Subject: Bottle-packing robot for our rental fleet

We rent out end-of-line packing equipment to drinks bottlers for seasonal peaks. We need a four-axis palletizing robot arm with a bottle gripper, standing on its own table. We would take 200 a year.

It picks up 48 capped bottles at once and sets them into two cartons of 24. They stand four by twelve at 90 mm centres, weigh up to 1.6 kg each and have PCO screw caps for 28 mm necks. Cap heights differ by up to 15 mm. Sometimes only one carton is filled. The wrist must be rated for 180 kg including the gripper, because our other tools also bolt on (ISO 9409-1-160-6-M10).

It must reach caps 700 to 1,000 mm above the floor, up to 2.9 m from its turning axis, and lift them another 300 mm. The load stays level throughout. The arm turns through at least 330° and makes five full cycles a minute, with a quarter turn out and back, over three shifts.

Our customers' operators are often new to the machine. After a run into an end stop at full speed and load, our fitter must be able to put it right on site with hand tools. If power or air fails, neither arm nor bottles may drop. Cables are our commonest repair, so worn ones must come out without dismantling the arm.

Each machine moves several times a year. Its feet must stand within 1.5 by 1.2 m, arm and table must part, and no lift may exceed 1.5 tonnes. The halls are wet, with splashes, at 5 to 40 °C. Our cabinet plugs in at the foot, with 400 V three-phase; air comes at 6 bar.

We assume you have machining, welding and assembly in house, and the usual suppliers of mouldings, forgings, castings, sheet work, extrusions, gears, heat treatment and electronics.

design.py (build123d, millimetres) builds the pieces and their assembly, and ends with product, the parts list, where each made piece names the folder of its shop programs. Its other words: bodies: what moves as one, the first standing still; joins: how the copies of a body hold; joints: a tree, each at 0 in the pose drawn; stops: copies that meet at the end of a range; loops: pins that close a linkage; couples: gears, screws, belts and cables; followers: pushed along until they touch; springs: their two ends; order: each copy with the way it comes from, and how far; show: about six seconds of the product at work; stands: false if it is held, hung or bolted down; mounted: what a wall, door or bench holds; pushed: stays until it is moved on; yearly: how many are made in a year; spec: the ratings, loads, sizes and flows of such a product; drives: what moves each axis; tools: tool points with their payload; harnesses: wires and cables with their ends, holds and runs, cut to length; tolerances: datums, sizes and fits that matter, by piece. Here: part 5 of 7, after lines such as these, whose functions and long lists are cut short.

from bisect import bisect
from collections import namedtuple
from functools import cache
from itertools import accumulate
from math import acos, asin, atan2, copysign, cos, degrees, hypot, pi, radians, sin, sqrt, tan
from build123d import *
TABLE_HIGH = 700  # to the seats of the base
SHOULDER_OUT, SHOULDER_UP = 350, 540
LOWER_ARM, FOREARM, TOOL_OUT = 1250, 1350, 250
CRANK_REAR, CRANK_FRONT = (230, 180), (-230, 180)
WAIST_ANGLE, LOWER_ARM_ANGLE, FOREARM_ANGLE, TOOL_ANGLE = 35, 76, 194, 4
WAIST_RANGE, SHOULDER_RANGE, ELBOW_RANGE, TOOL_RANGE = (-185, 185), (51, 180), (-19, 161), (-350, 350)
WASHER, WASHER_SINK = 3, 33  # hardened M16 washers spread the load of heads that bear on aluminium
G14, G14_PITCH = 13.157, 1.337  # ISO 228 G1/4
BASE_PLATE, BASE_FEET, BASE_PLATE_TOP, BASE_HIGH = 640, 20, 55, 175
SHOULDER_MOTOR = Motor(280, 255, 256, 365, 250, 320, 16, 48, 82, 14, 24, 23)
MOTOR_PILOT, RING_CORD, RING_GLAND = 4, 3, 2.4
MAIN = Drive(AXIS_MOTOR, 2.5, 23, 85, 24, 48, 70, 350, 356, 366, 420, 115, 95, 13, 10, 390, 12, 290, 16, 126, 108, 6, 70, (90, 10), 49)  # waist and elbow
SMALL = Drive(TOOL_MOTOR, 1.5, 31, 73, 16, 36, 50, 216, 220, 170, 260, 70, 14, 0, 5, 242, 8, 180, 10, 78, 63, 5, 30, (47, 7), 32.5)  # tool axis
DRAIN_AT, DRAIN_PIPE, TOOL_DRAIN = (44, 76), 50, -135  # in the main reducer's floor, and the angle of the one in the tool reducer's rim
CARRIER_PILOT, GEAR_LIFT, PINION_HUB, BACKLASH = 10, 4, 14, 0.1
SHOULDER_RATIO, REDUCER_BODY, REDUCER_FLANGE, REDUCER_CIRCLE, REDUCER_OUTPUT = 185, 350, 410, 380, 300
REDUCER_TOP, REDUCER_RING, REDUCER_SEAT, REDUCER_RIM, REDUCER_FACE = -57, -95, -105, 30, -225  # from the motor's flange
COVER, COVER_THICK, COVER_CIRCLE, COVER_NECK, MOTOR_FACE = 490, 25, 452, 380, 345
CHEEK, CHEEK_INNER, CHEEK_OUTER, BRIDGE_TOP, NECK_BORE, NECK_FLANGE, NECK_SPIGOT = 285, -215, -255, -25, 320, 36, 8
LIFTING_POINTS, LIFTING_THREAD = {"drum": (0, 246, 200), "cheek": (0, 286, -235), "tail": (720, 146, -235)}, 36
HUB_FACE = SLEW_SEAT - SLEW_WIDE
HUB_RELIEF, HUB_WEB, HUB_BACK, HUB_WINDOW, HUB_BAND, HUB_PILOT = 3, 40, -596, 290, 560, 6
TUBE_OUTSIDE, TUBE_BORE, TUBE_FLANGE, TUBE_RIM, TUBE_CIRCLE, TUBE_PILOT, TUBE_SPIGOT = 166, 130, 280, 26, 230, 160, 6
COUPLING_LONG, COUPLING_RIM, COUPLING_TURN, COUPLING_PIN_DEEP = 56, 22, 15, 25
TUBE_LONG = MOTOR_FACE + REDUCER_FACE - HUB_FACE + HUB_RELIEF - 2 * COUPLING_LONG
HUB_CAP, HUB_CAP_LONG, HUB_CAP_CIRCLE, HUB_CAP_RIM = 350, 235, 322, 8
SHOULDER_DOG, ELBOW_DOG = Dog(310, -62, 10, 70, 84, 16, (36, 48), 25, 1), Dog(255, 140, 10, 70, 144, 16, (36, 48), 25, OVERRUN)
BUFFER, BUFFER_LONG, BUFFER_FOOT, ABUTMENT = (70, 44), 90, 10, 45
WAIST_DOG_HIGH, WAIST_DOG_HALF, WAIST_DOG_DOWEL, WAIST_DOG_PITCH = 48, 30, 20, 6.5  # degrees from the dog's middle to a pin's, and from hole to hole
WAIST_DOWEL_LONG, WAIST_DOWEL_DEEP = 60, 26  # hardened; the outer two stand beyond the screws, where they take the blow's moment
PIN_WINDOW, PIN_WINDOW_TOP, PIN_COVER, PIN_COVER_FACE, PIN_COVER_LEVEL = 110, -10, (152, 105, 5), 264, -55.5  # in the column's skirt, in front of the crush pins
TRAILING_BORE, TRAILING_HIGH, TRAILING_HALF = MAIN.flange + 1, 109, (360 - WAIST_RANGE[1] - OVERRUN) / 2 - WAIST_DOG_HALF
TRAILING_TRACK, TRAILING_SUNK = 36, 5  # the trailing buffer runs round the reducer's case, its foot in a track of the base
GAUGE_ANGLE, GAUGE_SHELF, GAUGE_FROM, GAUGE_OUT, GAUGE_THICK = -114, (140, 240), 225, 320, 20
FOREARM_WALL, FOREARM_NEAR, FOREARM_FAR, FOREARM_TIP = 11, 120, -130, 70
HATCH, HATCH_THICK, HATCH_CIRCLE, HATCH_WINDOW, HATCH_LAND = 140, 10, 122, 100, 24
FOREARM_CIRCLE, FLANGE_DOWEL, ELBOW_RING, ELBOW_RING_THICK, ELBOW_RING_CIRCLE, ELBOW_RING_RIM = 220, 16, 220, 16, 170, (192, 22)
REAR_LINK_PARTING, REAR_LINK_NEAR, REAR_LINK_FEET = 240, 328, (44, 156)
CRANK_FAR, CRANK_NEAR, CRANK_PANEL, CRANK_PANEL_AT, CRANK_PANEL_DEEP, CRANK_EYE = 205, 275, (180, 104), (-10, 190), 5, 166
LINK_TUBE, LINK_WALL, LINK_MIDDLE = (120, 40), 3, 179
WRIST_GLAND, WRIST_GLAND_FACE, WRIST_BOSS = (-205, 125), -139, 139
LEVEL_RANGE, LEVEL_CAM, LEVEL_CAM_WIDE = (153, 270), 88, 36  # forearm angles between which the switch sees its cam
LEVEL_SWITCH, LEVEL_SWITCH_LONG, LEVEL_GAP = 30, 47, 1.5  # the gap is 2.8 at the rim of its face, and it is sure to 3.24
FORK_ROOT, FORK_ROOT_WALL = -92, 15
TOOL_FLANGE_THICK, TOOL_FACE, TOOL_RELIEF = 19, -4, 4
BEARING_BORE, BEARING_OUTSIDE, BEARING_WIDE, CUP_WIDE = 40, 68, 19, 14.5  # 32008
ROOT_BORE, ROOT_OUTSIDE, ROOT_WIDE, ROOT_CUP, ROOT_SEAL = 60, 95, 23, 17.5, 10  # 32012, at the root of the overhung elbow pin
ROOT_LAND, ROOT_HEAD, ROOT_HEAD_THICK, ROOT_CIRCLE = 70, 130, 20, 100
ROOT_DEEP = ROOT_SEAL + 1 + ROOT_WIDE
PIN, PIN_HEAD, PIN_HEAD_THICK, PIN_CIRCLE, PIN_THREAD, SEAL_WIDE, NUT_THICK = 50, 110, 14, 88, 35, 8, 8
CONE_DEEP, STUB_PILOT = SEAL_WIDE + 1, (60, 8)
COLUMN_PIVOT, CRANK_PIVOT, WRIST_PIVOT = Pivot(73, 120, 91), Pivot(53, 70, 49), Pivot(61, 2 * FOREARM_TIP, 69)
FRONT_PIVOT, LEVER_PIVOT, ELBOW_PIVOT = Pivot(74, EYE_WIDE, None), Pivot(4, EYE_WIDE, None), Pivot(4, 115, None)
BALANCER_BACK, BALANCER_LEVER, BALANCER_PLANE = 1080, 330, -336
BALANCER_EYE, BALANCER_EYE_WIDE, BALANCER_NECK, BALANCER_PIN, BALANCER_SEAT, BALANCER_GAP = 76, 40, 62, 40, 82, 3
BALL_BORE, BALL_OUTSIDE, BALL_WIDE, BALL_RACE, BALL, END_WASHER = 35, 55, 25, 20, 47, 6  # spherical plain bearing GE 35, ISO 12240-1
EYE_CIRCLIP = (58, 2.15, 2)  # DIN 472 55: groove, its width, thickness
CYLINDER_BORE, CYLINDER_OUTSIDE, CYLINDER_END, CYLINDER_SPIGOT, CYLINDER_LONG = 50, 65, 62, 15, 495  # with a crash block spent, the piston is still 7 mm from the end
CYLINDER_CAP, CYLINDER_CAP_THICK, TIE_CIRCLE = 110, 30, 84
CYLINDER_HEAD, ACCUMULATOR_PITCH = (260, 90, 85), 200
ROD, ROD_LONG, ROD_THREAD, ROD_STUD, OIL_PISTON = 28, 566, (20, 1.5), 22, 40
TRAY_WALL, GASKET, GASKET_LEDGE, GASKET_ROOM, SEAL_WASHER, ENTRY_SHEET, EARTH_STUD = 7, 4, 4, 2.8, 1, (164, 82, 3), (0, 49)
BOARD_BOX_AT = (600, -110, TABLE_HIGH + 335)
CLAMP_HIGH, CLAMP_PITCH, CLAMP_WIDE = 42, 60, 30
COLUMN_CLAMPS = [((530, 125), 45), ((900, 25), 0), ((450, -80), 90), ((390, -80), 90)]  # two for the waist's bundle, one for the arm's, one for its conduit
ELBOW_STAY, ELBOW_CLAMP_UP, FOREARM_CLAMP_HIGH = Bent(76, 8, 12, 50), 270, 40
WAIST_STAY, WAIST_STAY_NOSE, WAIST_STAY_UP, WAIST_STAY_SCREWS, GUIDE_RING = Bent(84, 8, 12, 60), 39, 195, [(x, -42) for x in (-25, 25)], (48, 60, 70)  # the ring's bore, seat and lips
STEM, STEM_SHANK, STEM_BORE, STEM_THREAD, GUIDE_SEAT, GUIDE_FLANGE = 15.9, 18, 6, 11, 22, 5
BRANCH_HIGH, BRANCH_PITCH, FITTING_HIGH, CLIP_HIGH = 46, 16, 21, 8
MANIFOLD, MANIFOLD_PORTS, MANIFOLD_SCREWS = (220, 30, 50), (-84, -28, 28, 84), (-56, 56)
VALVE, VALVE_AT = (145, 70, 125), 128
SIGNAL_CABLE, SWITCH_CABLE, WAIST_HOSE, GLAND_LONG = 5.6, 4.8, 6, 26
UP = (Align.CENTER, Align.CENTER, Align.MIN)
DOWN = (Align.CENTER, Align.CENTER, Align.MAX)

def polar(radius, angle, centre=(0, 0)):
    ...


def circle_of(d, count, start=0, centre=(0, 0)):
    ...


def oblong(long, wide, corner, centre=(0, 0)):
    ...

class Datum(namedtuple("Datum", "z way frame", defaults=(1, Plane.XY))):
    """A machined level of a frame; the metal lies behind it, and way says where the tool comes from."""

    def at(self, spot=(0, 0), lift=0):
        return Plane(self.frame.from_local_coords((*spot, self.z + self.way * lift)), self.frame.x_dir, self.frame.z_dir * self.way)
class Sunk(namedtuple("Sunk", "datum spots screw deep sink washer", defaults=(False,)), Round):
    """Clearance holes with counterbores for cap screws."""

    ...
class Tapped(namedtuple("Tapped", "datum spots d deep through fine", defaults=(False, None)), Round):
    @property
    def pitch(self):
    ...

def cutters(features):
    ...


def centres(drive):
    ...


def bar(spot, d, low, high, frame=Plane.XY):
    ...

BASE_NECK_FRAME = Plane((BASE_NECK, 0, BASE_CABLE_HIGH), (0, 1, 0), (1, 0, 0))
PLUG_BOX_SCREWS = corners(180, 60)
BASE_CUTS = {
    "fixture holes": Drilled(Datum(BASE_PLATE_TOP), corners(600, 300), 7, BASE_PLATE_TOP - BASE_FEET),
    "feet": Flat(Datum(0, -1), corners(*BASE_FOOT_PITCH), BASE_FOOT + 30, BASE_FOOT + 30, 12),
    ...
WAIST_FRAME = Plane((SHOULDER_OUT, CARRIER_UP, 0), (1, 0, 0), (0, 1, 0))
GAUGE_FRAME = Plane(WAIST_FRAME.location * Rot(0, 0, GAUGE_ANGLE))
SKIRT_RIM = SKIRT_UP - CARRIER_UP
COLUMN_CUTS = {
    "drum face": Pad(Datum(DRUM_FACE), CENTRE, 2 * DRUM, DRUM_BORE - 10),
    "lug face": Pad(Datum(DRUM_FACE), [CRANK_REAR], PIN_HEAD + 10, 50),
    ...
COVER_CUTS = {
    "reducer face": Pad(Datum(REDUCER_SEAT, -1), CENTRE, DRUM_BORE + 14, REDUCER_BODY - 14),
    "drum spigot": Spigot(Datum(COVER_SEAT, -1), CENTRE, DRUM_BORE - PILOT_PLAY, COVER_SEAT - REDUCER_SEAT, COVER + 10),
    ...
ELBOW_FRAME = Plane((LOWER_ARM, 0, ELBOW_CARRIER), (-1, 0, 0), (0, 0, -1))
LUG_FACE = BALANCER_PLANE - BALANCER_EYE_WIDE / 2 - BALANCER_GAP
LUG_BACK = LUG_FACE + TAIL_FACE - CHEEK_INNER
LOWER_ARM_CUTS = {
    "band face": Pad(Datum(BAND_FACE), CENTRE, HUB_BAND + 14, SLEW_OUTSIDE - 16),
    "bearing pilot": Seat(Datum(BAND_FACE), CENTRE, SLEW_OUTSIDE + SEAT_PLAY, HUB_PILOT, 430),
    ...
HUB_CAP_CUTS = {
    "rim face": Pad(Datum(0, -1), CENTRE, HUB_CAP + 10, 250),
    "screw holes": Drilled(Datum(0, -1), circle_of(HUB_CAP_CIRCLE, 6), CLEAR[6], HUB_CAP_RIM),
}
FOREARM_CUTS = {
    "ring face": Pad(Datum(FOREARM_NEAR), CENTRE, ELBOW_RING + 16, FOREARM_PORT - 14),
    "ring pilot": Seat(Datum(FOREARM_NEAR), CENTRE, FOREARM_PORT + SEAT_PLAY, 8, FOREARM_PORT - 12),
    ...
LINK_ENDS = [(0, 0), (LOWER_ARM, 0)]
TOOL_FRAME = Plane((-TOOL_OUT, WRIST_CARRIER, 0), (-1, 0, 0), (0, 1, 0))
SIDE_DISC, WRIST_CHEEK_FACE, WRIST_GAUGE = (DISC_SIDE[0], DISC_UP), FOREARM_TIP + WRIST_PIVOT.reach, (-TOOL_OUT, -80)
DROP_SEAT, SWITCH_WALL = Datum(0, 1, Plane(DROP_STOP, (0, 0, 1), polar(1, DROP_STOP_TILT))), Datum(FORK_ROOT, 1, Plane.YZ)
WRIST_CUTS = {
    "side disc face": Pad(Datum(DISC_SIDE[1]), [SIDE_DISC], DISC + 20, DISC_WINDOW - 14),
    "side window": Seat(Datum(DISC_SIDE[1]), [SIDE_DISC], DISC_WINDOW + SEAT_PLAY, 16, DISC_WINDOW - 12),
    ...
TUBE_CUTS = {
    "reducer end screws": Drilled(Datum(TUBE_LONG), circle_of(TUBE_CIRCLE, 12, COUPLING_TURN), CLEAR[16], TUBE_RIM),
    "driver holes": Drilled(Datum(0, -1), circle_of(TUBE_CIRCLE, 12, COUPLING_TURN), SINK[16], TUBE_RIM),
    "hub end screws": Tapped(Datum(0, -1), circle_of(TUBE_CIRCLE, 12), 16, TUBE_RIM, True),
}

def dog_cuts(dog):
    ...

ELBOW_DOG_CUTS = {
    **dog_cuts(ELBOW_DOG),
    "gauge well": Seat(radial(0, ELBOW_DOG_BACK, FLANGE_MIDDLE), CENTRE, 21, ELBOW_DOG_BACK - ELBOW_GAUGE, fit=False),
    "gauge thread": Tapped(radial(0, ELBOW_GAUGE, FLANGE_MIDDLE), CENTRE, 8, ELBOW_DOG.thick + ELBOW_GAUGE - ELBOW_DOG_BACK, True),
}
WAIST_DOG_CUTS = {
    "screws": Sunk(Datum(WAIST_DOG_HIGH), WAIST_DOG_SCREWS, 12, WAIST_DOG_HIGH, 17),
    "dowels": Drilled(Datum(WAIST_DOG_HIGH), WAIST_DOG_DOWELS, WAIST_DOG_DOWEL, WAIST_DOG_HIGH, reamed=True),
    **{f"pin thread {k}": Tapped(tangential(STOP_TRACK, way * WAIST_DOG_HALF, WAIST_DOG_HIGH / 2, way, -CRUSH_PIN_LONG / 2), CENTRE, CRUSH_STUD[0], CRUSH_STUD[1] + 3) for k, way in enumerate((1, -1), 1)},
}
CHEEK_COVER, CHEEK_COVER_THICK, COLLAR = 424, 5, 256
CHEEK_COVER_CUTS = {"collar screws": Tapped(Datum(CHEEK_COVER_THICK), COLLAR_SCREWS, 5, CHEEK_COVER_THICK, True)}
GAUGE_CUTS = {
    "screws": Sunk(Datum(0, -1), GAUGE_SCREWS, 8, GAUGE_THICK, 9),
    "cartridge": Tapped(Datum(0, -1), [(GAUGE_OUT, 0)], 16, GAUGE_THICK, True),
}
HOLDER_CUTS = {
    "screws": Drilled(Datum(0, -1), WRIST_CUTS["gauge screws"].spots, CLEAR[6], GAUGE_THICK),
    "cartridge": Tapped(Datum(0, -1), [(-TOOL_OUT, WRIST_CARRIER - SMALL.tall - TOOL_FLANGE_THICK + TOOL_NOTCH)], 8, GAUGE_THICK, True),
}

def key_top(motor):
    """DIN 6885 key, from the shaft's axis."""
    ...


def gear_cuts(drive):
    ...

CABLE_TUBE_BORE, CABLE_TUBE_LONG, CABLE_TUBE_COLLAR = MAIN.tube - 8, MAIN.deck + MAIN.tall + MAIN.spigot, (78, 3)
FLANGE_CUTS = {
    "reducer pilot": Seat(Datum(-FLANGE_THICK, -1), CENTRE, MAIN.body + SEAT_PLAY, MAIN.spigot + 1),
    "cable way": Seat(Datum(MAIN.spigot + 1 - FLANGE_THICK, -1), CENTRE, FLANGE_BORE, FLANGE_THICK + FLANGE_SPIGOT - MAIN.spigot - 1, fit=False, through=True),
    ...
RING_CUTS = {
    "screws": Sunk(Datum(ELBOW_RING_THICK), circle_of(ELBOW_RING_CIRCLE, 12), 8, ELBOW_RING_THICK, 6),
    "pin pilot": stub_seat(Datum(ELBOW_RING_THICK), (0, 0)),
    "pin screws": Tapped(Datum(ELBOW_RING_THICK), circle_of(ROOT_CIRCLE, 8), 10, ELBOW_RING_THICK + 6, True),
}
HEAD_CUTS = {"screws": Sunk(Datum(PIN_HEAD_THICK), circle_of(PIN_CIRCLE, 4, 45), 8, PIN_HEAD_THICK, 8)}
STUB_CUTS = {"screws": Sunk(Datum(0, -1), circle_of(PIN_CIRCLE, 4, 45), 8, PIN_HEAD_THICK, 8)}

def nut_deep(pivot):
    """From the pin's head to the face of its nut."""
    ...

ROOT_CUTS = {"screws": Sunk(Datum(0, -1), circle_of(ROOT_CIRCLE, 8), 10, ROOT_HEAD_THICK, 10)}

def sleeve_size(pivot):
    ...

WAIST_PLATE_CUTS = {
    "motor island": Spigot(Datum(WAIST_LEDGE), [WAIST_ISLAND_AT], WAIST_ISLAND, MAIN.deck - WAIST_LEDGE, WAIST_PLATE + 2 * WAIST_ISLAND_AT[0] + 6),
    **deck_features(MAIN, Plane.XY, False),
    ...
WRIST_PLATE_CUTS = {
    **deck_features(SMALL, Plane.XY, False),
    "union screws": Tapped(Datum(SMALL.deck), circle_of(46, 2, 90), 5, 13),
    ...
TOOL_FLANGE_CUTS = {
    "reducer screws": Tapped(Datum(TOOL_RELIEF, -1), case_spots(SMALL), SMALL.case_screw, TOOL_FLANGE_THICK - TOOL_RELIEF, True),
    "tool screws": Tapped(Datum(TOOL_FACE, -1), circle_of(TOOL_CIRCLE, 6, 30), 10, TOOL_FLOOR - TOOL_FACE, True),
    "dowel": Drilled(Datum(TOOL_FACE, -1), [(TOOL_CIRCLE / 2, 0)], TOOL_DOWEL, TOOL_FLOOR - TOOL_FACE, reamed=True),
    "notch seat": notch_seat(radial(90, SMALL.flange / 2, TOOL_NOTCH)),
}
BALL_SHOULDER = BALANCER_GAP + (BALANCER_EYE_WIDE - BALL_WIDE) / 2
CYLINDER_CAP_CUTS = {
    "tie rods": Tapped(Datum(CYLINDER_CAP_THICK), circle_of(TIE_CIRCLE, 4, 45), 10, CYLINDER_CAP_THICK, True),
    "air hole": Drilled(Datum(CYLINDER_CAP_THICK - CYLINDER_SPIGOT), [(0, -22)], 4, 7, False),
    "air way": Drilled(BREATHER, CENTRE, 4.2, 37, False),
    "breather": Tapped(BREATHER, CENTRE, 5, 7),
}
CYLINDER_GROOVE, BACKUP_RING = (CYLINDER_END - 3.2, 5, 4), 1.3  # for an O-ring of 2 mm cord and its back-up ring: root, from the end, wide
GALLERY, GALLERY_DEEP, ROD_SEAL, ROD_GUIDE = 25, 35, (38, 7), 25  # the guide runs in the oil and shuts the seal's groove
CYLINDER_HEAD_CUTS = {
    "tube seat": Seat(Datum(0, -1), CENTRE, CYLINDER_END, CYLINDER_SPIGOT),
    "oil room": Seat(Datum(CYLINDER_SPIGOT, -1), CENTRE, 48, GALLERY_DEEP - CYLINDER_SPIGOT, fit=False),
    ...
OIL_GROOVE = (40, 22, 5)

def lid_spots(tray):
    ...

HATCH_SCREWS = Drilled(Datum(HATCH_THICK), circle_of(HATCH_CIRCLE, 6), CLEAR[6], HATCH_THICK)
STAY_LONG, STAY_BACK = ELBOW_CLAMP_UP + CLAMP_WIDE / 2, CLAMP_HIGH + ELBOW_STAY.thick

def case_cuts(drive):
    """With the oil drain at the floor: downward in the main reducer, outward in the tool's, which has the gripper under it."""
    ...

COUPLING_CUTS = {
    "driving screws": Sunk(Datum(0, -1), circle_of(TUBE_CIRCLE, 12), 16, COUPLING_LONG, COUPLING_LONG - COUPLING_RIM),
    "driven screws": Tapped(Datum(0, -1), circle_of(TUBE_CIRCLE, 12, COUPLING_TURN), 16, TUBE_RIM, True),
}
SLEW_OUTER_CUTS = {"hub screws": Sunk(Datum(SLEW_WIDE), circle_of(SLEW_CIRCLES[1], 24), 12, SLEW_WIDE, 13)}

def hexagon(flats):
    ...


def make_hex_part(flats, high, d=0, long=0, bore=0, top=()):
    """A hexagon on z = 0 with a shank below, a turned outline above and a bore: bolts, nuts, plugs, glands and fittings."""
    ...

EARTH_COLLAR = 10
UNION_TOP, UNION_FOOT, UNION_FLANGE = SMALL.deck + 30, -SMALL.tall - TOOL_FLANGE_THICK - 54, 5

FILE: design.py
def make_branch_fitting():
    with BuildPart() as fitting:
        extrude(hexagon(19), amount=15)
        Cylinder(8, 24, align=UP)
        with BuildSketch(Plane.XY.offset(22)):
            SlotCenterToCenter(BRANCH_PITCH, 15)
        extrude(amount=BRANCH_HIGH - 25)
        with Locations(*[(way * BRANCH_PITCH / 2, 0, BRANCH_HIGH) for way in (1, -1)]):
            Cylinder(6, 3, align=DOWN)
            Cylinder(2.9, 19, align=DOWN, mode=Mode.SUBTRACT)
        Cylinder(G14 / 2, STEM_THREAD + 1, align=UP, mode=Mode.SUBTRACT)
        Cylinder(5.5, 32, align=UP, mode=Mode.SUBTRACT)
    return fitting.part


VALVE_SCREWS, VALVE_OUTLETS, VALVE_INLET, VALVE_SOCKET = [(-50, 0), (25, 0)], [(-12, 20), (-12, 50)], (-22, -62), (-55, -62)
VALVE_CUTS = {
    "screws": Sunk(Datum(VALVE[1]), VALVE_SCREWS, 8, VALVE[1], VALVE[1] - MANIFOLD[1]),
    "outlets": Tapped(Datum(VALVE[0] / 2, 1, Plane.YZ), VALVE_OUTLETS, G14, 11, False, G14_PITCH),
    "inlet": Tapped(Datum(0, -1), [VALVE_INLET], G14, 11, False, G14_PITCH),
}


def make_valve_terminal():
    with BuildPart() as valve:
        extrude(oblong(VALVE[0], VALVE[2], 6, (0, 20 - VALVE[2] / 2)), amount=VALVE[1])
        with Locations(*[(x, -60, VALVE[1]) for x in (-36, 0, 36)]):
            Box(2, 90, 6, mode=Mode.SUBTRACT)
        add(bar(VALVE_SOCKET, 12, -12, 0))
        add(cutters(VALVE_CUTS), mode=Mode.SUBTRACT)
    return valve.part


def make_accumulator():
    return make_hex_part(32, 14, 18, 14, top=((18, 22, 4), (55, 44, 40), (55, 176, 40), (14, 196, 3), (14, 210, 2)))


def make_stud(d, long):
    with BuildPart() as rod:
        Cylinder(d / 2, long, align=DOWN)
        chamfer(rod.edges().filter_by(GeomType.CIRCLE), 0.6)
    return rod.part


def make_conduit_gland(d, bundle, conduit):
    """Its insert grips the bundle, and its collar takes the conduit's end."""
    with BuildPart() as gland:
        add(make_hex_part(max(d, conduit) + 8, 8, d, 14, bundle, ((max(d, conduit) / 2 + 4, GLAND_LONG, 2),)))
        add(bar((0, 0), conduit, 0, GLAND_LONG), mode=Mode.SUBTRACT)
    return gland.part


# ================================================================ where the links stand
def turned(angle):
    return Rot(0, 0, angle)


FLIP = Rot(180, 0, 0)
AT_BASE = Pos(0, 0, TABLE_HIGH) * turned(-WAIST_ANGLE)
AT_COLUMN = Pos(-SHOULDER_OUT, 0, TABLE_HIGH + SHOULDER_UP) * Plane.XZ.location
AT_LOWER_ARM = AT_COLUMN * turned(LOWER_ARM_ANGLE)
AT_REAR_LINK = AT_COLUMN * Pos(*CRANK_REAR) * turned(LOWER_ARM_ANGLE)
AT_CRANK = AT_COLUMN * Pos(*polar(LOWER_ARM, LOWER_ARM_ANGLE))
AT_FOREARM = AT_CRANK * turned(FOREARM_ANGLE)
AT_UPPER_LINK = AT_CRANK * Pos(*CRANK_FRONT, LINK_MIDDLE) * turned(FOREARM_ANGLE)
AT_WRIST = AT_CRANK * Pos(*polar(FOREARM, FOREARM_ANGLE))
AT_WAIST_DRIVE, AT_ELBOW_DRIVE, AT_TOOL_DRIVE = AT_COLUMN * WAIST_FRAME.location, AT_LOWER_ARM * ELBOW_FRAME.location, AT_WRIST * TOOL_FRAME.location
AT_SHOULDER_DRIVE = AT_COLUMN * Pos(0, 0, MOTOR_FACE)
AT_TOOL_FLANGE = AT_TOOL_DRIVE * Pos(0, 0, -SMALL.tall - TOOL_FLANGE_THICK) * turned(180 + TOOL_ANGLE)
AT_PLUG_BOX = AT_BASE * BASE_NECK_FRAME.location
AT_BOARD_BOX = Pos(*BOARD_BOX_AT) * Plane.YZ.location
LUG_AT = polar(BALANCER_LEVER, LOWER_ARM_ANGLE - 90, (-BALANCER_BACK, 0))
BALANCER_LONG = hypot(*LUG_AT)
AT_BALANCER = AT_COLUMN * Pos(BALANCER_BACK, 0, BALANCER_PLANE) * turned(degrees(atan2(LUG_AT[1], LUG_AT[0]))) * Plane.YZ.location

# ================================================================ what goes where, on which body, and in which order
PLACES, BODIES, JOINS, JOINTS, COUPLES, ORDER, SCREWS = {}, {"base": []}, [], [], [], [], set()


def point(place, *local):
    return [round(v, 3) for v in (place * Pos(*local or (0, 0, 0))).position]


def toward(place, *local):
    return [round(v, 6) for v in (place * Pos(*local or (0, 0, 1))).position - place.position]


def copy_of(piece, body, place):
    PLACES.setdefault(piece, []).append(place)
    name = f"{piece}-{len(PLACES[piece])}"
    BODIES.setdefault(body, []).append(name)
    return name


def put(steps, names, way, travel):
    steps.append({"put": list(names), "from": list(way), "travel": travel})
    return names


def fit(steps, piece, body, place, way=(0, 0, 1), travel=400, join=None):
    """One copy, brought in along its own way."""
    name = put(steps, [copy_of(piece, body, place)], toward(place, *way), travel)[0]
    if join:
        JOINS.append([name, *join])
    return name


def fit_all(steps, piece, body, places, way=(0, 0, 1), travel=120, join=None, sideways=None):
    """Copies that come the same way; under an overhang they come in sideways first, half from each side."""
    names = [copy_of(piece, body, place) for place in places]
    if sideways:
        middle = sum((place.position for place in places), Vector()) / len(places)
        for side in (Vector(sideways), -Vector(sideways)):
            steps.append({"put": [name for name, place in zip(names, places) if (place.position - middle).dot(side) > 0], "path": [[round(travel * v, 3) for v in toward(places[0], *way)], list(side)]})
    else:
        put(steps, names, toward(places[0], *way), travel)
    JOINS.extend([name, *join] for name in names if join)
    return names


def seats(place, holes, lift=0):
    return [place * holes.datum.at(spot, lift - getattr(holes, "sink", 0)).location for spot in holes.spots]


def screw(steps, body, d, long, places, way=1, travel=0):
    SCREWS.add((d, long))
    return fit_all(steps, f"Screw M{d}x{long}", body, [place * FLIP if way < 0 else place for place in places], travel=travel or long + d + 5)


def washered_screw(steps, body, long, places):
    fit_all(steps, "Hard washer", body, places, travel=60)
    screw(steps, body, 16, long, [place * Pos(0, 0, WASHER) for place in places])


def sealed_screw(steps, body, d, long, places):
    fit_all(steps, f"Sealing washer M{d}", body, places)
    screw(steps, body, d, long, [place * Pos(0, 0, SEAL_WASHER) for place in places])


def mount(steps, name, built, way, travel):
    steps += [{"group": name, "steps": built}, {"put": [f"@{name}"], "from": list(way), "travel": travel}]


def hinge(name, on, moves, place, **more):
    JOINTS.append({"name": name, "type": "hinge", "on": on, "moves": moves, "at": point(place), "axis": toward(place), **more})


def fit_motor(steps, kind, axis, body, place, phase=0):
    parts = [copy_of(f"{kind} motor {part}", body, place) for part in ("housing", "stator", "brake", "resolver")]
    rotor = copy_of(f"{kind} motor rotor", f"{axis} rotor", place * turned(phase))
    put(steps, parts + [rotor], toward(place), 400)
    hinge(f"{axis} rotor", body, f"{axis} rotor", place)
    return parts[0], rotor


def fit_reducer(steps, drive, kind, axis, deck, driven, place, phase=0):
    """A hollow reducer with its drain and its centre gear; the carrier belongs to the deck, the case to the driven side."""
    bench, drain = [], seats(place * turned(phase), case_cuts(drive)["drain"])[0]
    case, carrier, shaft = put(bench, [copy_of(f"{kind} reducer case", driven, place * turned(phase)), copy_of(f"{kind} reducer carrier", deck, place), copy_of(f"{kind} reducer input", f"{axis} input", place)], toward(place), 200)
    if driven == "base":  # the plug hangs under the base's roof, over the table's hand hole
        fit(bench, "Drain pipe", driven, drain, travel=30)
        drain *= Pos(0, 0, DRAIN_PIPE)
    fit(bench, "Drain plug", driven, drain, travel=30)
    mount(steps, f"{axis} reducer", bench, toward(place), 200)
    screw(steps, driven, drive.case_screw, {12: 100, 8: 25}[drive.case_screw], seats(place * turned(phase), case_cuts(drive)["screws"]))
    at_gear = place * Pos(0, 0, GEAR_LIFT)
    gear = fit(steps, f"{kind} gear", f"{axis} input", at_gear)
    screw(steps, f"{axis} input", drive.gear_screw, {6: 25, 5: 16}[drive.gear_screw], seats(at_gear, gear_cuts(drive)["screws"]))
    fit(steps, f"{kind} gear seal", f"{axis} input", at_gear * Pos(0, 0, drive.wide - 1) * FLIP, (0, 0, -1), join=(gear, "press"))  # its lip faces the oil in the gear chamber
    steps.append({"put": [copy_of(f"{kind} carrier O-ring", deck, place * Pos(0, 0, -5))], "from": toward(place), "travel": 60})
    hinge(f"{axis} input", deck, f"{axis} input", place)
    COUPLES.append({"follows": f"{axis} input", "drive": axis, "ratio": drive.ratio, "between": [shaft, carrier if driven == "base" else case], "unit": True})
    return carrier, gear


def fit_geared_motor(steps, drive, kind, axis, deck, place, gear, about=0):
    """The motor with its keyed pinion, slid into mesh with the centre gear."""
    bench, at_motor = [], place * Pos(centres(drive), 0, drive.deck)
    housing, rotor = fit_motor(bench, kind, axis, deck, at_motor * turned(about), -about)
    at_pinion = place * Pos(centres(drive), 0, GEAR_LIFT)
    wheel = fit(bench, f"{kind} pinion", f"{axis} rotor", at_pinion, (0, 0, -1))
    fit(bench, "Pinion set screw", f"{axis} rotor", at_pinion * Plane.YZ.location * Pos(0, drive.wide + PINION_HUB / 2, key_top(drive.motor) + 6), travel=20)
    fit(steps, f"{kind} motor O-ring", deck, at_motor * Pos(0, 0, -MOTOR_PILOT - RING_GLAND / 2))
    mount(steps, f"{axis} motor", bench, toward(place), 500)
    screw(steps, deck, drive.motor.screw, {12: 35, 8: 25}[drive.motor.screw], [at_motor * Pos(*spot, drive.motor.flange) for spot in circle_of(drive.motor.circle, 4, 45)])
    COUPLES.append({"follows": f"{axis} rotor", "drive": f"{axis} input", "ratio": -drive.gear / drive.pinion, "between": [wheel, gear]})
    return [housing, rotor]


def fit_bearings(steps, eye, body, pin_body, pivot, place):
    """Circlips, bearings and seals in an eye; place is the underside of the pin's head."""
    mouths = [place * Pos(0, 0, -pivot.reach), place * Pos(0, 0, -pivot.reach - pivot.eye) * FLIP]
    for mouth in mouths[pivot is ELBOW_PIVOT:]:
        back = mouth * Pos(0, 0, -CONE_DEEP - BEARING_WIDE)
        fit(steps, "Circlip", body, back, travel=45, join=(eye, "snap"))
        cup, _ = put(steps, [copy_of("Bearing cup", body, back), copy_of("Bearing cone", pin_body, back)], toward(mouth), 45)
        JOINS.append([cup, eye, "press"])
        if pivot.tail is not None or mouth is mouths[0]:
            fit(steps, "Pivot seal", body, mouth * Pos(0, 0, -SEAL_WIDE), travel=30, join=(eye, "press"))


def fit_root_bearing(steps, eye, mouth):
    back = mouth * Pos(0, 0, -ROOT_DEEP)
    cup, _ = put(steps, [copy_of("Root bearing cup", "crank", back), copy_of("Root bearing cone", "forearm", back)], toward(mouth), 50)
    JOINS.append([cup, eye, "press"])
    fit(steps, "Root seal", "crank", mouth * Pos(0, 0, -ROOT_SEAL), travel=30, join=(eye, "press"))


def fit_dowel(steps, body, link, place, hole, travel=50):
    fit_all(steps, f"Dowel {hole.d}", body, seats(place, hole, -hole.deep), travel=travel, join=(link, "press"))


def fit_dog(steps, piece, dog, body, link, place, hole):
    """On its dowel, which is pressed into this hole of the link."""
    fit_dowel(steps, body, link, place, hole)
    foot = place * hole.datum.at().location
    name = fit(steps, piece, body, foot, travel=60)
    screw(steps, body, dog.screw, {SHOULDER_DOG: 100, ELBOW_DOG: 160}[dog], seats(foot, dog_cuts(dog)["screws"]))
    return name


def fit_waist_dog(steps, body, link, place, holes):
    """With a crush pin in each end; gives the pins."""
    bench, foot = [], place * holes.datum.at().location
    fit(bench, "Waist dog", body, foot)
    pins = [fit(bench, "Crush pin", body, seats(foot, WAIST_DOG_CUTS[f"pin thread {k}"])[0], travel=30) for k in (1, 2)]
    mount(steps, f"{body} dog", bench, toward(foot), 60)
    screw(steps, body, 12, 55, seats(foot, WAIST_DOG_CUTS["screws"]))
    fit_dowel(steps, body, link, place, holes, WAIST_DOG_HIGH + WAIST_DOWEL_LONG)
    return pins


def fit_block(steps, piece, body, place, hole):
    foot = seats(place, hole)[0]
    fit(steps, piece, body, foot, travel=60)
    screw(steps, body, 12, 35, [foot * Pos(0, 0, BUFFER_FOOT)], travel=BUFFER_LONG + 30)


def fit_buffers(steps, piece, body, place, cuts):
    for k in (1, 2):
        fit_block(steps, piece, body, place, cuts[f"buffer screw {k}"])


def fit_notch_pin(steps, body, link, place, cuts):
    fit_all(steps, "Notch pin", body, seats(place, cuts["notch seat"]), travel=20, join=(link, "press"))


def fit_pin(steps, name, body, place, stub=False):
    fit(steps, f"{name} pin", body, place, (0, 0, -1 if stub else 1))
    screw(steps, body, 8, 20, seats(place, (STUB_CUTS if stub else HEAD_CUTS)["screws"]))


def close_pivot(steps, name, pin_body, pivot, place, eye_body=None):
    nut = place * Pos(0, 0, -nut_deep(pivot))
    if pivot.tail is not None:
        fit(steps, f"{name} sleeve", pin_body, nut, (0, 0, -1), sleeve_size(pivot)[2] + 20)
    fit(steps, "Lock nut", pin_body, nut * FLIP, travel=30)
    if eye_body:
        cap = place * Pos(0, 0, -pivot.reach - pivot.eye) * FLIP * turned(FOREARM_ANGLE * toward(place)[1] * (eye_body == "upper link"))
        fit(steps, "Pivot cap", eye_body, cap, travel=14)
        screw(steps, eye_body, 8, 20, seats(cap, HEAD_CUTS["screws"]))


def fit_end_washer(steps, body, place, long):
    fit(steps, "End washer", body, place, travel=30)
    screw(steps, body, 12, long, [place * Pos(0, 0, END_WASHER)])


def fit_balancer_pin(steps, body, place):
    """Slid into its boss, and drawn against its collar from behind."""
    fit(steps, "Balancer pin", body, place)
    fit_end_washer(steps, body, place * Pos(0, 0, LUG_BACK - LUG_FACE) * FLIP, 45)


def fit_clamp(steps, piece, body, place, high):
    clamp = fit(steps, piece, body, place, travel=60)
    screw(steps, body, 6, 5 * ((high + 38) // 5), [place * Pos(way * CLAMP_PITCH / 2, 0, high + 26) for way in (1, -1)])
    return clamp


def fit_cable_tube(steps, body, deck, place):
    """Pressed in while the bare deck lies on a ring anvil; its long taper later leads it through the gear's seal."""
    top = place * Pos(0, 0, MAIN.deck)
    liner = fit(steps, "Cable tube", body, top, join=(deck, "press"))
    for mouth in (Pos(0, 0, CABLE_TUBE_COLLAR[1]), Pos(0, 0, -CABLE_TUBE_LONG) * FLIP):
        fit(steps, "Cable bush", body, top * mouth, travel=30, join=(liner, "press"))


def fit_earth_stud(steps, body, place):
    fit(steps, "Earth stud", body, place)
    fit(steps, "Earth nut", body, place * Pos(0, 0, EARTH_COLLAR + 1))


def close_hatch(steps, name, body, place, gland=True):
    bench = []
    fit(bench, "Gland hatch" if gland else "Clamp hatch", body, place)
    if gland:
        fit(bench, "Wrist conduit gland", body, place * Pos(0, 0, HATCH_THICK))
    else:
        fit_clamp(bench, "Forearm cable clamp", body, place * FLIP * turned(90), FOREARM_CLAMP_HIGH)
    mount(steps, name, bench, toward(place), 90)
    screw(steps, body, 6, 25, seats(place, HATCH_SCREWS))


def close_box(steps, name, body, tray, place, bench):
    fit(steps, f"{name} gasket", body, place * Pos(0, 0, tray.high - (GASKET + GASKET_ROOM) / 2))
    mount(steps, f"{name} lid".lower(), bench, toward(place), 120)
    screw(steps, body, 5, 16, [place * Pos(*spot, tray.high + tray.lid) for spot in lid_spots(tray)])


AT_COLUMN_PIN, AT_CRANK_PIN = (AT_REAR_LINK * Pos(*spot, REAR_LINK_NEAR) for spot in LINK_ENDS)
AT_WRIST_PIN, AT_FRONT_PIN = AT_WRIST * Pos(0, 0, WRIST_CHEEK_FACE), AT_CRANK * Pos(*CRANK_FRONT, CRANK_NEAR)
AT_LEVER_PIN = AT_WRIST * Pos(*CRANK_FRONT, WRIST_BOSS + PIN_HEAD_THICK) * FLIP
AT_ELBOW_PIN = AT_FOREARM * Pos(0, 0, FOREARM_NEAR + ELBOW_RING_THICK + ROOT_HEAD_THICK) * FLIP
ELBOW_ANGLE = FOREARM_ANGLE - LOWER_ARM_ANGLE

hinge("waist", "base", "column", AT_WAIST_DRIVE, range=[end - WAIST_ANGLE for end in WAIST_RANGE])
TRAILING_PLAY = 180 - TRAILING_HALF - WAIST_DOG_HALF
hinge("trailing buffer", "base", "trailing buffer", AT_BASE * Pos(0, 0, BASE_HIGH), range=[-TRAILING_PLAY, TRAILING_PLAY])
hinge("shoulder", "column", "lower arm", AT_COLUMN, range=[end - LOWER_ARM_ANGLE for end in SHOULDER_RANGE])
# The elbow has its whole range only together with the shoulder. The controller keeps the forearm from 25 degrees above level to 88 below;
# 2 degrees beyond, the level switch opens the stop circuit and the forearm meets a crash block, which stops it 4.5 degrees before the upper link's dead centre, or before the wrist's fork.
# With the forearm less than 10 degrees below level this gripper's ends don't pass under it, and the controller holds the tool within 30 degrees of crosswise.
hinge("elbow", "lower arm", "forearm", AT_CRANK, range=[end - ELBOW_ANGLE for end in ELBOW_RANGE])
hinge("wrist", "forearm", "wrist", AT_WRIST)
hinge("tool", "wrist", "gripper", AT_TOOL_FLANGE, range=[end - TOOL_ANGLE for end in TOOL_RANGE])
hinge("rear link", "column", "rear link", AT_COLUMN_PIN)
hinge("crank", "forearm", "crank", AT_CRANK)
hinge("upper link", "crank", "upper link", AT_FRONT_PIN)

# ---------------------------------------------------------------- base, waist and column
base = fit(ORDER, "Base", "base", AT_BASE)
fit_notch_pin(ORDER, "base", base, AT_BASE, BASE_CUTS)
AT_BASE_CLAMP = seats(AT_BASE, BASE_CUTS["clamp pad"])[0] * turned(90)
fit_clamp(ORDER, "Base cable clamp", "base", AT_BASE_CLAMP, CLAMP_HIGH - 6)
plug_box = fit(ORDER, "Plug box", "base", AT_PLUG_BOX)
sealed_screw(ORDER, "base", 6, 16, [AT_PLUG_BOX * Pos(*spot, TRAY_WALL) for spot in PLUG_BOX_SCREWS])
fit(ORDER, "Cable entry sheet", "base", AT_PLUG_BOX * Pos(0, 0, TRAY_WALL), join=(plug_box, "glue"))
AT_EARTH_STUD = AT_PLUG_BOX * Pos(*EARTH_STUD, TRAY_WALL)
fit_earth_stud(ORDER, "base", AT_EARTH_STUD)
base_pins = fit_waist_dog(ORDER, "base", base, AT_BASE, BASE_CUTS["dog dowels"])
_, waist_gear = fit_reducer(ORDER, MAIN, "Main", "waist", "column", "base", AT_WAIST_DRIVE, -WAIST_ANGLE)
trailing_buffer = fit(ORDER, "Trailing buffer", "trailing buffer", AT_BASE * Pos(0, 0, BASE_HIGH - TRAILING_SUNK) * turned(180), travel=150)
bench = []
column = fit(bench, "Column", "column", AT_COLUMN)
fit_bearings(bench, column, "column", "rear link", COLUMN_PIVOT, AT_COLUMN_PIN)
fit_all(bench, "Transport bolt", "column", seats(AT_COLUMN, COLUMN_CUTS["lashing points"]))
fit_all(bench, "Eye plug", "column", [seats(AT_COLUMN, COLUMN_CUTS[f"{name} lifting eye"])[0] for name in LIFTING_POINTS])
deck = []
waist_plate = fit(deck, "Waist plate", "column", AT_WAIST_DRIVE)
fit_cable_tube(deck, "column", waist_plate, AT_WAIST_DRIVE)
mount(bench, "waist plate", deck, (0, 0, -1), 400)
washered_screw(bench, "column", 60, seats(AT_WAIST_DRIVE, WAIST_PLATE_CUTS["column screws"]))
column_pins = fit_waist_dog(bench, "column", waist_plate, AT_WAIST_DRIVE, WAIST_PLATE_CUTS["dog dowels"])
fit_notch_pin(bench, "column", column, AT_COLUMN, COLUMN_CUTS)
AT_SHELF = AT_COLUMN * GAUGE_FRAME.location * Pos(0, 0, SKIRT_RIM)
fit(bench, "Gauge shelf", "column", AT_SHELF, (0, 0, -1))
screw(bench, "column", 8, 25, seats(AT_SHELF, GAUGE_CUTS["screws"]))
fit(bench, "Waist gauge cartridge", "column", AT_SHELF * Pos(GAUGE_OUT, 0, GAUGE_THICK), travel=40)
mount(ORDER, "column", bench, (0, 0, 1), 300)
washered_screw(ORDER, "column", 70, seats(AT_WAIST_DRIVE, WAIST_PLATE_CUTS["carrier screws"]))
fit_all(ORDER, "Oil plug", "column", seats(AT_WAIST_DRIVE, WAIST_PLATE_CUTS["oil plugs"]))
for cover_holes in (COLUMN_CUTS["pin cover screws 1"], COLUMN_CUTS["pin cover screws 2"]):
    fit(ORDER, "Pin cover", "column", AT_COLUMN * cover_holes.datum.at((0, PIN_COVER_LEVEL)).location, travel=60)
    screw(ORDER, "column", 6, 16, seats(AT_COLUMN, cover_holes, PIN_COVER[2]))
AT_CLAMPS = [AT_COLUMN * Pos(*spot, CHEEK_INNER) * turned(angle) for spot, angle in COLUMN_CLAMPS]
for piece, place in zip(("Waist cable clamp", "Tail cable clamp", "Arm cable clamp", "Conduit clamp"), AT_CLAMPS):
    fit_clamp(ORDER, piece, "column", place, CLAMP_HIGH)
WAIST_MOTOR = fit_geared_motor(ORDER, MAIN, "Main", "waist", "column", AT_WAIST_DRIVE, waist_gear)
bench, AT_WAIST_STAY = [], Pos(0, -WAIST_STAY_NOSE, TABLE_HIGH + SHOULDER_UP + WAIST_STAY_UP) * turned(90)
waist_stay = fit(bench, "Waist stay", "column", AT_WAIST_STAY)
fit(bench, "Guide ring", "column", AT_WAIST_STAY * Pos(WAIST_STAY_NOSE, 0), travel=30, join=(waist_stay, "snap"))
mount(ORDER, "waist stay", bench, (0, -1, 0), 60)
screw(ORDER, "column", 8, 25, seats(AT_COLUMN, COLUMN_CUTS["stay screws"], WAIST_STAY.thick))
fit_buffers(ORDER, "Crash block", "column", AT_COLUMN, COLUMN_CUTS)
AT_TAIL_PIN, AT_LUG_PIN = seats(AT_COLUMN, COLUMN_CUTS["tail bore"])[0], seats(AT_LOWER_ARM, LOWER_ARM_CUTS["lug bore"])[0]
fit_balancer_pin(ORDER, "column", AT_TAIL_PIN)

# ---------------------------------------------------------------- balancer
CAP_AT = BALANCER_NECK
TUBE_AT = CAP_AT + CYLINDER_CAP_THICK - CYLINDER_SPIGOT
HEAD_AT = TUBE_AT + CYLINDER_LONG - CYLINDER_SPIGOT
ROD_AT = BALANCER_LONG - BALANCER_NECK - ROD_LONG
BALANCER_RANGE = [TUBE_AT + OIL_PISTON - ROD_AT, TUBE_AT + CYLINDER_LONG - ROD_AT]
AT_CYLINDER_HEAD = AT_BALANCER * Pos(0, 0, HEAD_AT)


def fit_balancer_eye(steps, body, pin_body, along, way):
    middle = AT_BALANCER * Pos(0, 0, along) * Plane((0, 0, 0), (0, 0, way), (0, 1, 0)).location
    eye = fit(steps, "Balancer eye", body, middle * Pos(0, 0, -BALANCER_EYE_WIDE / 2), (-1, 0, 0))
    race, _ = put(steps, [copy_of("Eye bearing race", body, middle), copy_of("Eye bearing ball", pin_body, middle)], toward(middle), 60)
    JOINS.append([race, eye, "press"])
    fit(steps, "Eye circlip", body, middle * Pos(0, 0, BALL_RACE / 2 + EYE_CIRCLIP[2]), travel=30, join=(eye, "snap"))


def close_balancer_pin(steps, body, place):
    fit_end_washer(steps, body, place * Pos(0, 0, BALL_SHOULDER + BALL_WIDE), 25)


bench, rod, head = [], [], []
cylinder_tube = fit(bench, "Cylinder tube", "balancer", AT_BALANCER * Pos(0, 0, TUBE_AT))
for along, way in ((TUBE_AT, -1), (TUBE_AT + CYLINDER_LONG, 1)):
    groove = AT_BALANCER * Datum(along, -way).at(lift=CYLINDER_GROOVE[1]).location
    fit(bench, "Back-up ring", "balancer", groove * Pos(0, 0, CYLINDER_GROOVE[2] - BACKUP_RING), (0, 0, -1), 20, (cylinder_tube, "snap"))  # on the side away from the pressure
    fit(bench, "Cylinder O-ring", "balancer", groove * Pos(0, 0, (CYLINDER_GROOVE[2] - BACKUP_RING) / 2), (0, 0, -1), 20)
fit(bench, "Cylinder cap", "balancer", AT_BALANCER * Pos(0, 0, CAP_AT), (0, 0, -1))
fit_all(bench, "Breather", "balancer", seats(AT_BALANCER * Pos(0, 0, CAP_AT), CYLINDER_CAP_CUTS["breather"]))
fit(rod, "Oil piston", "balancer rod", AT_BALANCER * Pos(0, 0, ROD_AT - OIL_PISTON))
fit(rod, "Oil piston seal", "balancer rod", AT_BALANCER * Pos(0, 0, ROD_AT - OIL_PISTON + OIL_GROOVE[1] + 0.4), travel=30)
fit(rod, "Rod stud", "balancer rod", AT_BALANCER * Pos(0, 0, ROD_AT + ROD_STUD))
fit(rod, "Piston rod", "balancer rod", AT_BALANCER * Pos(0, 0, ROD_AT))
mount(bench, "piston and rod", rod, toward(AT_BALANCER), 500)
cylinder_head = fit(head, "Cylinder head", "balancer", AT_CYLINDER_HEAD)
for piece, deep, way in (("Rod seal", GALLERY_DEEP + ROD_GUIDE, -1), ("Rod guide", GALLERY_DEEP, -1), ("Rod wiper", CYLINDER_HEAD[2], 1)):
    fit(head, piece, "balancer", AT_CYLINDER_HEAD * Datum(deep, -way).at().location, (0, 0, -1), join=(cylinder_head, "press"))
fit(head, "Burst disc", "balancer", seats(AT_CYLINDER_HEAD, CYLINDER_HEAD_CUTS["gallery port 3"])[0])
fit(head, "Pressure switch", "balancer", seats(AT_CYLINDER_HEAD, CYLINDER_HEAD_CUTS["switch port"])[0])
fit(head, "Filling valve", "balancer", seats(AT_CYLINDER_HEAD, CYLINDER_HEAD_CUTS["gallery port 1"])[0])
fit(head, "Pressure gauge", "balancer", seats(AT_CYLINDER_HEAD, CYLINDER_HEAD_CUTS["gallery port 2"])[0])
fit_all(head, "Accumulator", "balancer", seats(AT_CYLINDER_HEAD, CYLINDER_HEAD_CUTS["accumulator ports"]))
mount(bench, "cylinder head", head, toward(AT_BALANCER), 400)
TIE_ROD = HEAD_AT + CYLINDER_HEAD[2] - CAP_AT + 10
TIE_NUTS = [AT_CYLINDER_HEAD * Pos(*spot, CYLINDER_HEAD[2]) for spot in circle_of(TIE_CIRCLE, 4, 45)]
fit_all(bench, "Tie rod", "balancer", [nut * Pos(0, 0, 12) for nut in TIE_NUTS], travel=700)
fit_all(bench, "Tie rod nut", "balancer", TIE_NUTS)
fit(bench, "Rod stud", "balancer rod", AT_BALANCER * Pos(0, 0, ROD_AT + ROD_LONG + ROD_STUD))
fit_balancer_eye(bench, "balancer", "column", 0, 1)
fit_balancer_eye(bench, "balancer rod", "lower arm", BALANCER_LONG, -1)
balancer = bench

# ---------------------------------------------------------------- lower arm and shoulder drive
bench = []
lower_arm = fit(bench, "Lower arm", "lower arm", AT_LOWER_ARM)
fit_cable_tube(bench, "lower arm", lower_arm, AT_ELBOW_DRIVE)
fit_balancer_pin(bench, "lower arm", AT_LUG_PIN)
fit_dog(bench, "Stop dog", SHOULDER_DOG, "lower arm", lower_arm, AT_LOWER_ARM, LOWER_ARM_CUTS["dog dowel"])
fit_dog(bench, "Elbow dog", ELBOW_DOG, "lower arm", lower_arm, AT_LOWER_ARM, LOWER_ARM_CUTS["elbow dog dowel"])
for place, cuts in ((AT_LOWER_ARM, LOWER_ARM_CUTS), (PLACES["Elbow dog"][0], ELBOW_DOG_CUTS)):
    fit_all(bench, "Gauge cartridge", "lower arm", seats(place, cuts["gauge thread"]), travel=80)
fit_all(bench, "Coupling diamond pin", "lower arm", seats(AT_LOWER_ARM, LOWER_ARM_CUTS["coupling dowel"], -COUPLING_PIN_DEEP), travel=50, join=(lower_arm, "press"))  # the pilot centres the coupling, and this pin only clocks it
put(bench, [copy_of("Shoulder bearing outer ring", "lower arm", AT_LOWER_ARM * Pos(0, 0, HUB_FACE)), copy_of("Shoulder bearing inner ring", "column", AT_COLUMN * Pos(0, 0, HUB_FACE))], (0, -1, 0), 200)
screw(bench, "lower arm", 12, 55, seats(AT_LOWER_ARM * Pos(0, 0, HUB_FACE), SLEW_OUTER_CUTS["hub screws"]))
mount(bench, "balancer", balancer, (0, -1, 0), 200)
close_balancer_pin(bench, "lower arm", AT_LUG_PIN)
mount(ORDER, "lower arm", bench, (0, 1, 0), 300)
screw(ORDER, "column", 12, 70, seats(AT_COLUMN, COLUMN_CUTS["bearing screws"], -NECK_FLANGE), -1, 620)
close_balancer_pin(ORDER, "column", AT_TAIL_PIN)
bench = []
_, shoulder_output, shoulder_input = put(bench, [copy_of("Shoulder reducer case", "column", AT_SHOULDER_DRIVE), copy_of("Shoulder reducer output", "lower arm", AT_SHOULDER_DRIVE * turned(LOWER_ARM_ANGLE)),
                                                 copy_of("Shoulder reducer input", "shoulder rotor", AT_SHOULDER_DRIVE)], (0, 1, 0), 200)

fit(bench, "Main carrier O-ring", "column", AT_SHOULDER_DRIVE * Pos(0, 0, REDUCER_RING), travel=60)  # seals the shoulder's oil chamber at the reducer's pilot
fit(bench, "Shoulder cover", "column", AT_SHOULDER_DRIVE)
screw(bench, "column", 12, 50, [AT_SHOULDER_DRIVE * Pos(*spot, REDUCER_SEAT - REDUCER_RIM) for spot in circle_of(REDUCER_CIRCLE, 16)], -1)
AT_TORQUE_TUBE = AT_LOWER_ARM * Pos(0, 0, HUB_FACE - HUB_RELIEF + COUPLING_LONG)


def fit_coupling(steps, place):
    fit(steps, "Disc coupling", "lower arm", place, (0, 0, -1))
    screw(steps, "lower arm", 16, 45, seats(place, COUPLING_CUTS["driving screws"]), travel=90)


fit_coupling(bench, AT_TORQUE_TUBE * Pos(0, 0, TUBE_LONG))
fit(bench, "Torque tube", "lower arm", AT_TORQUE_TUBE, (0, 0, -1))
screw(bench, "lower arm", 16, 50, seats(AT_TORQUE_TUBE, TUBE_CUTS["reducer end screws"], -TUBE_RIM), -1, 400)
fit_coupling(bench, AT_TORQUE_TUBE * Pos(0, 0, -COUPLING_LONG))
for port in ("filler", "drain"):
    fit_all(bench, "Oil plug", "column", seats(AT_SHOULDER_DRIVE, COVER_CUTS[port]))
mount(ORDER, "shoulder drive", bench, (0, -1, 0), 750)
screw(ORDER, "column", 12, 35, seats(AT_SHOULDER_DRIVE, COVER_CUTS["cover screws"]))
washered_screw(ORDER, "lower arm", 65, seats(AT_LOWER_ARM, LOWER_ARM_CUTS["coupling screws"]))
HALVES = [AT_COLUMN * Pos(0, 0, CHEEK_INNER) * turned(angle) for angle in (0, 180)]
for half in HALVES[::-1]:
    ORDER.append({"put": [copy_of("Cheek cover", "column", half)], "path": [[0, -20, 0], [0, 0, 400]], **({} if half is HALVES[0] else {"turn": {"at": point(half), "axis": toward(half), "angle": 180}})})
screw(ORDER, "column", 5, 16, seats(AT_COLUMN, COLUMN_CUTS["cheek cover screws"], CHEEK_COVER_THICK))
for half in HALVES:
    place = half * turned(80) * Pos(0, 0, CHEEK_COVER_THICK)
    ORDER.append({"put": [copy_of("Tube collar", "column", place)], "path": [toward(place, 0, 84, 12), toward(AT_COLUMN, *polar(400, 80), 0)]})
COLLAR_SEATS = [seat for half in HALVES for seat in seats(half, CHEEK_COVER_CUTS["collar screws"], CHEEK_COVER_THICK)]
for way in (1, -1):
    names = screw([], "column", 5, 10, [seat for seat in COLLAR_SEATS if way * (seat.position.X + SHOULDER_OUT + 1) > 0])
    ORDER.append({"put": names, "path": [[0, -23, 0], [way * 90, 0, 0], [0, 0, 500]]})
AT_HUB_CAP = AT_LOWER_ARM * Pos(0, 0, HUB_BACK) * FLIP
fit(ORDER, "Hub cap", "lower arm", AT_HUB_CAP)
screw(ORDER, "lower arm", 6, 25, seats(AT_HUB_CAP, HUB_CAP_CUTS["screw holes"], -HUB_CAP_RIM), -1)
fit(ORDER, "Shoulder motor O-ring", "column", AT_SHOULDER_DRIVE * Pos(0, 0, -MOTOR_PILOT - RING_GLAND / 2))
SHOULDER_PAIR = list(fit_motor(ORDER, "Shoulder", "shoulder", "column", AT_SHOULDER_DRIVE * turned(-90), 90))
screw(ORDER, "column", 16, 50, seats(AT_SHOULDER_DRIVE, COVER_CUTS["motor screws"], SHOULDER_MOTOR.flange))
COUPLES.append({"follows": "shoulder rotor", "drive": "shoulder", "ratio": SHOULDER_RATIO, "between": [shoulder_input, shoulder_output], "unit": True})

# ---------------------------------------------------------------- elbow and forearm
bench = []
forearm = fit(bench, "Forearm", "forearm", AT_FOREARM)
AT_RING, AT_FLANGE = AT_FOREARM * Pos(0, 0, FOREARM_NEAR), AT_FOREARM * Pos(0, 0, FOREARM_FAR)
fit(bench, "Elbow ring", "forearm", AT_RING)
screw(bench, "forearm", 8, 25, seats(AT_RING, RING_CUTS["screws"]))
fit(bench, "Elbow pin", "forearm", AT_ELBOW_PIN, (0, 0, -1))
screw(bench, "forearm", 10, 30, seats(AT_ELBOW_PIN, ROOT_CUTS["screws"]))
fit_bearings(bench, forearm, "forearm", "wrist", WRIST_PIVOT, AT_WRIST_PIN)
AT_FOREARM_EARTH = seats(AT_FOREARM, FOREARM_CUTS["earth stud"])[0]
fit_earth_stud(bench, "forearm", AT_FOREARM_EARTH)
fit_dowel(bench, "forearm", forearm, AT_FOREARM, FOREARM_CUTS["flange dowel"])
forearm_flange = fit(bench, "Forearm flange", "forearm", AT_FLANGE, (0, 0, -1))
washered_screw(bench, "forearm", 45, seats(AT_FLANGE, FLANGE_CUTS["forearm screws"]))
fit_buffers(bench, "Stop buffer", "forearm", AT_FLANGE, FLANGE_CUTS)
fit_block(bench, "Soft crash block", "forearm", AT_FOREARM, FOREARM_CUTS["block screw"])
fit_notch_pin(bench, "forearm", forearm_flange, AT_FLANGE, FLANGE_CUTS)
_, elbow_gear = fit_reducer(bench, MAIN, "Main", "elbow", "lower arm", "forearm", AT_ELBOW_DRIVE, 180 - ELBOW_ANGLE)
mount(ORDER, "forearm", bench, (0, -1, 0), 300)
washered_screw(ORDER, "lower arm", 70, seats(AT_LOWER_ARM, LOWER_ARM_CUTS["carrier screws"]))
fit_all(ORDER, "Oil plug", "lower arm", seats(AT_LOWER_ARM, LOWER_ARM_CUTS["oil plugs"]))
ELBOW_MOTOR = fit_geared_motor(ORDER, MAIN, "Main", "elbow", "lower arm", AT_ELBOW_DRIVE, elbow_gear)
AT_STAY = AT_ELBOW_DRIVE * Plane((0, STAY_BACK, MAIN.deck + STAY_LONG), (0, 0, -1), (0, -1, 0)).location
fit(ORDER, "Elbow stay", "lower arm", AT_STAY, (-1, 0, 0))
screw(ORDER, "lower arm", 8, 25, seats(AT_LOWER_ARM, LOWER_ARM_CUTS["stay screws"], ELBOW_STAY.thick))
AT_ELBOW_CLAMP = AT_STAY * Pos(CLAMP_WIDE / 2, 0, ELBOW_STAY.thick) * turned(90)
fit_clamp(ORDER, "Elbow conduit clamp", "lower arm", AT_ELBOW_CLAMP, CLAMP_HIGH)

# ---------------------------------------------------------------- wrist
bench, unit = [], []
tool_flange = fit(unit, "Tool flange", "gripper", AT_TOOL_FLANGE)
fit_notch_pin(unit, "gripper", tool_flange, AT_TOOL_FLANGE, TOOL_FLANGE_CUTS)
_, tool_gear = fit_reducer(unit, SMALL, "Tool", "tool", "wrist", "gripper", AT_TOOL_DRIVE, TOOL_ANGLE)
fit(unit, "Wrist plate", "wrist", AT_TOOL_DRIVE)
screw(unit, "wrist", 10, 55, seats(AT_TOOL_DRIVE, WRIST_PLATE_CUTS["carrier screws"]))
fit_all(unit, "Oil plug", "wrist", seats(AT_TOOL_DRIVE, WRIST_PLATE_CUTS["oil plugs"]))
AT_UNION_ROTOR = AT_TOOL_DRIVE * turned(180 + TOOL_ANGLE)
union_stator, union_rotor = put(unit, [copy_of("Rotary union stator", "wrist", AT_TOOL_DRIVE), copy_of("Rotary union rotor", "gripper", AT_UNION_ROTOR)], (0, 0, 1), 250)
screw(unit, "wrist", 5, 16, seats(AT_TOOL_DRIVE, WRIST_PLATE_CUTS["union screws"], UNION_FLANGE))
TOOL_PAIR = fit_geared_motor(unit, SMALL, "Tool", "tool", "wrist", AT_TOOL_DRIVE, tool_gear, 180)
fit(bench, "Wrist housing", "wrist", AT_WRIST)
fit_all(bench, "Gallery plug", "wrist", seats(AT_WRIST, WRIST_CUTS["plug thread"]), travel=30)
AT_LEVEL_SWITCH = AT_WRIST * Pos(-LEVEL_CAM - LEVEL_GAP, 0) * Rot(0, -90, 0)
fit(bench, "Level switch", "wrist", AT_LEVEL_SWITCH, travel=60)  # screwed in against a setting mandrel in the pin's bores, and locked
fit(bench, "Level switch nut", "wrist", AT_WRIST * SWITCH_WALL.at(lift=-FORK_ROOT_WALL).location * FLIP, travel=60)
fit_block(bench, "Small crash block", "wrist", AT_WRIST, WRIST_CUTS["block screw"])
mount(bench, "tool drive", unit, (0, 0, -1), 350)
screw(bench, "wrist", 10, 60, seats(AT_TOOL_DRIVE, WRIST_PLATE_CUTS["corner screws"]))
fit_pin(bench, "Lever", "wrist", AT_LEVER_PIN, True)
AT_HOLDER = AT_WRIST * Pos(0, 0, WRIST_GLAND_FACE - GAUGE_THICK)
fit(bench, "Gauge holder", "wrist", AT_HOLDER, (0, 0, -1))
screw(bench, "wrist", 6, 35, seats(AT_HOLDER, HOLDER_CUTS["screws"]))
fit_all(bench, "Gauge cartridge", "wrist", seats(AT_HOLDER, HOLDER_CUTS["cartridge"]))
mount(ORDER, "wrist", bench, (-1, 0, 0), 300)
fit_pin(ORDER, "Wrist", "wrist", AT_WRIST_PIN)
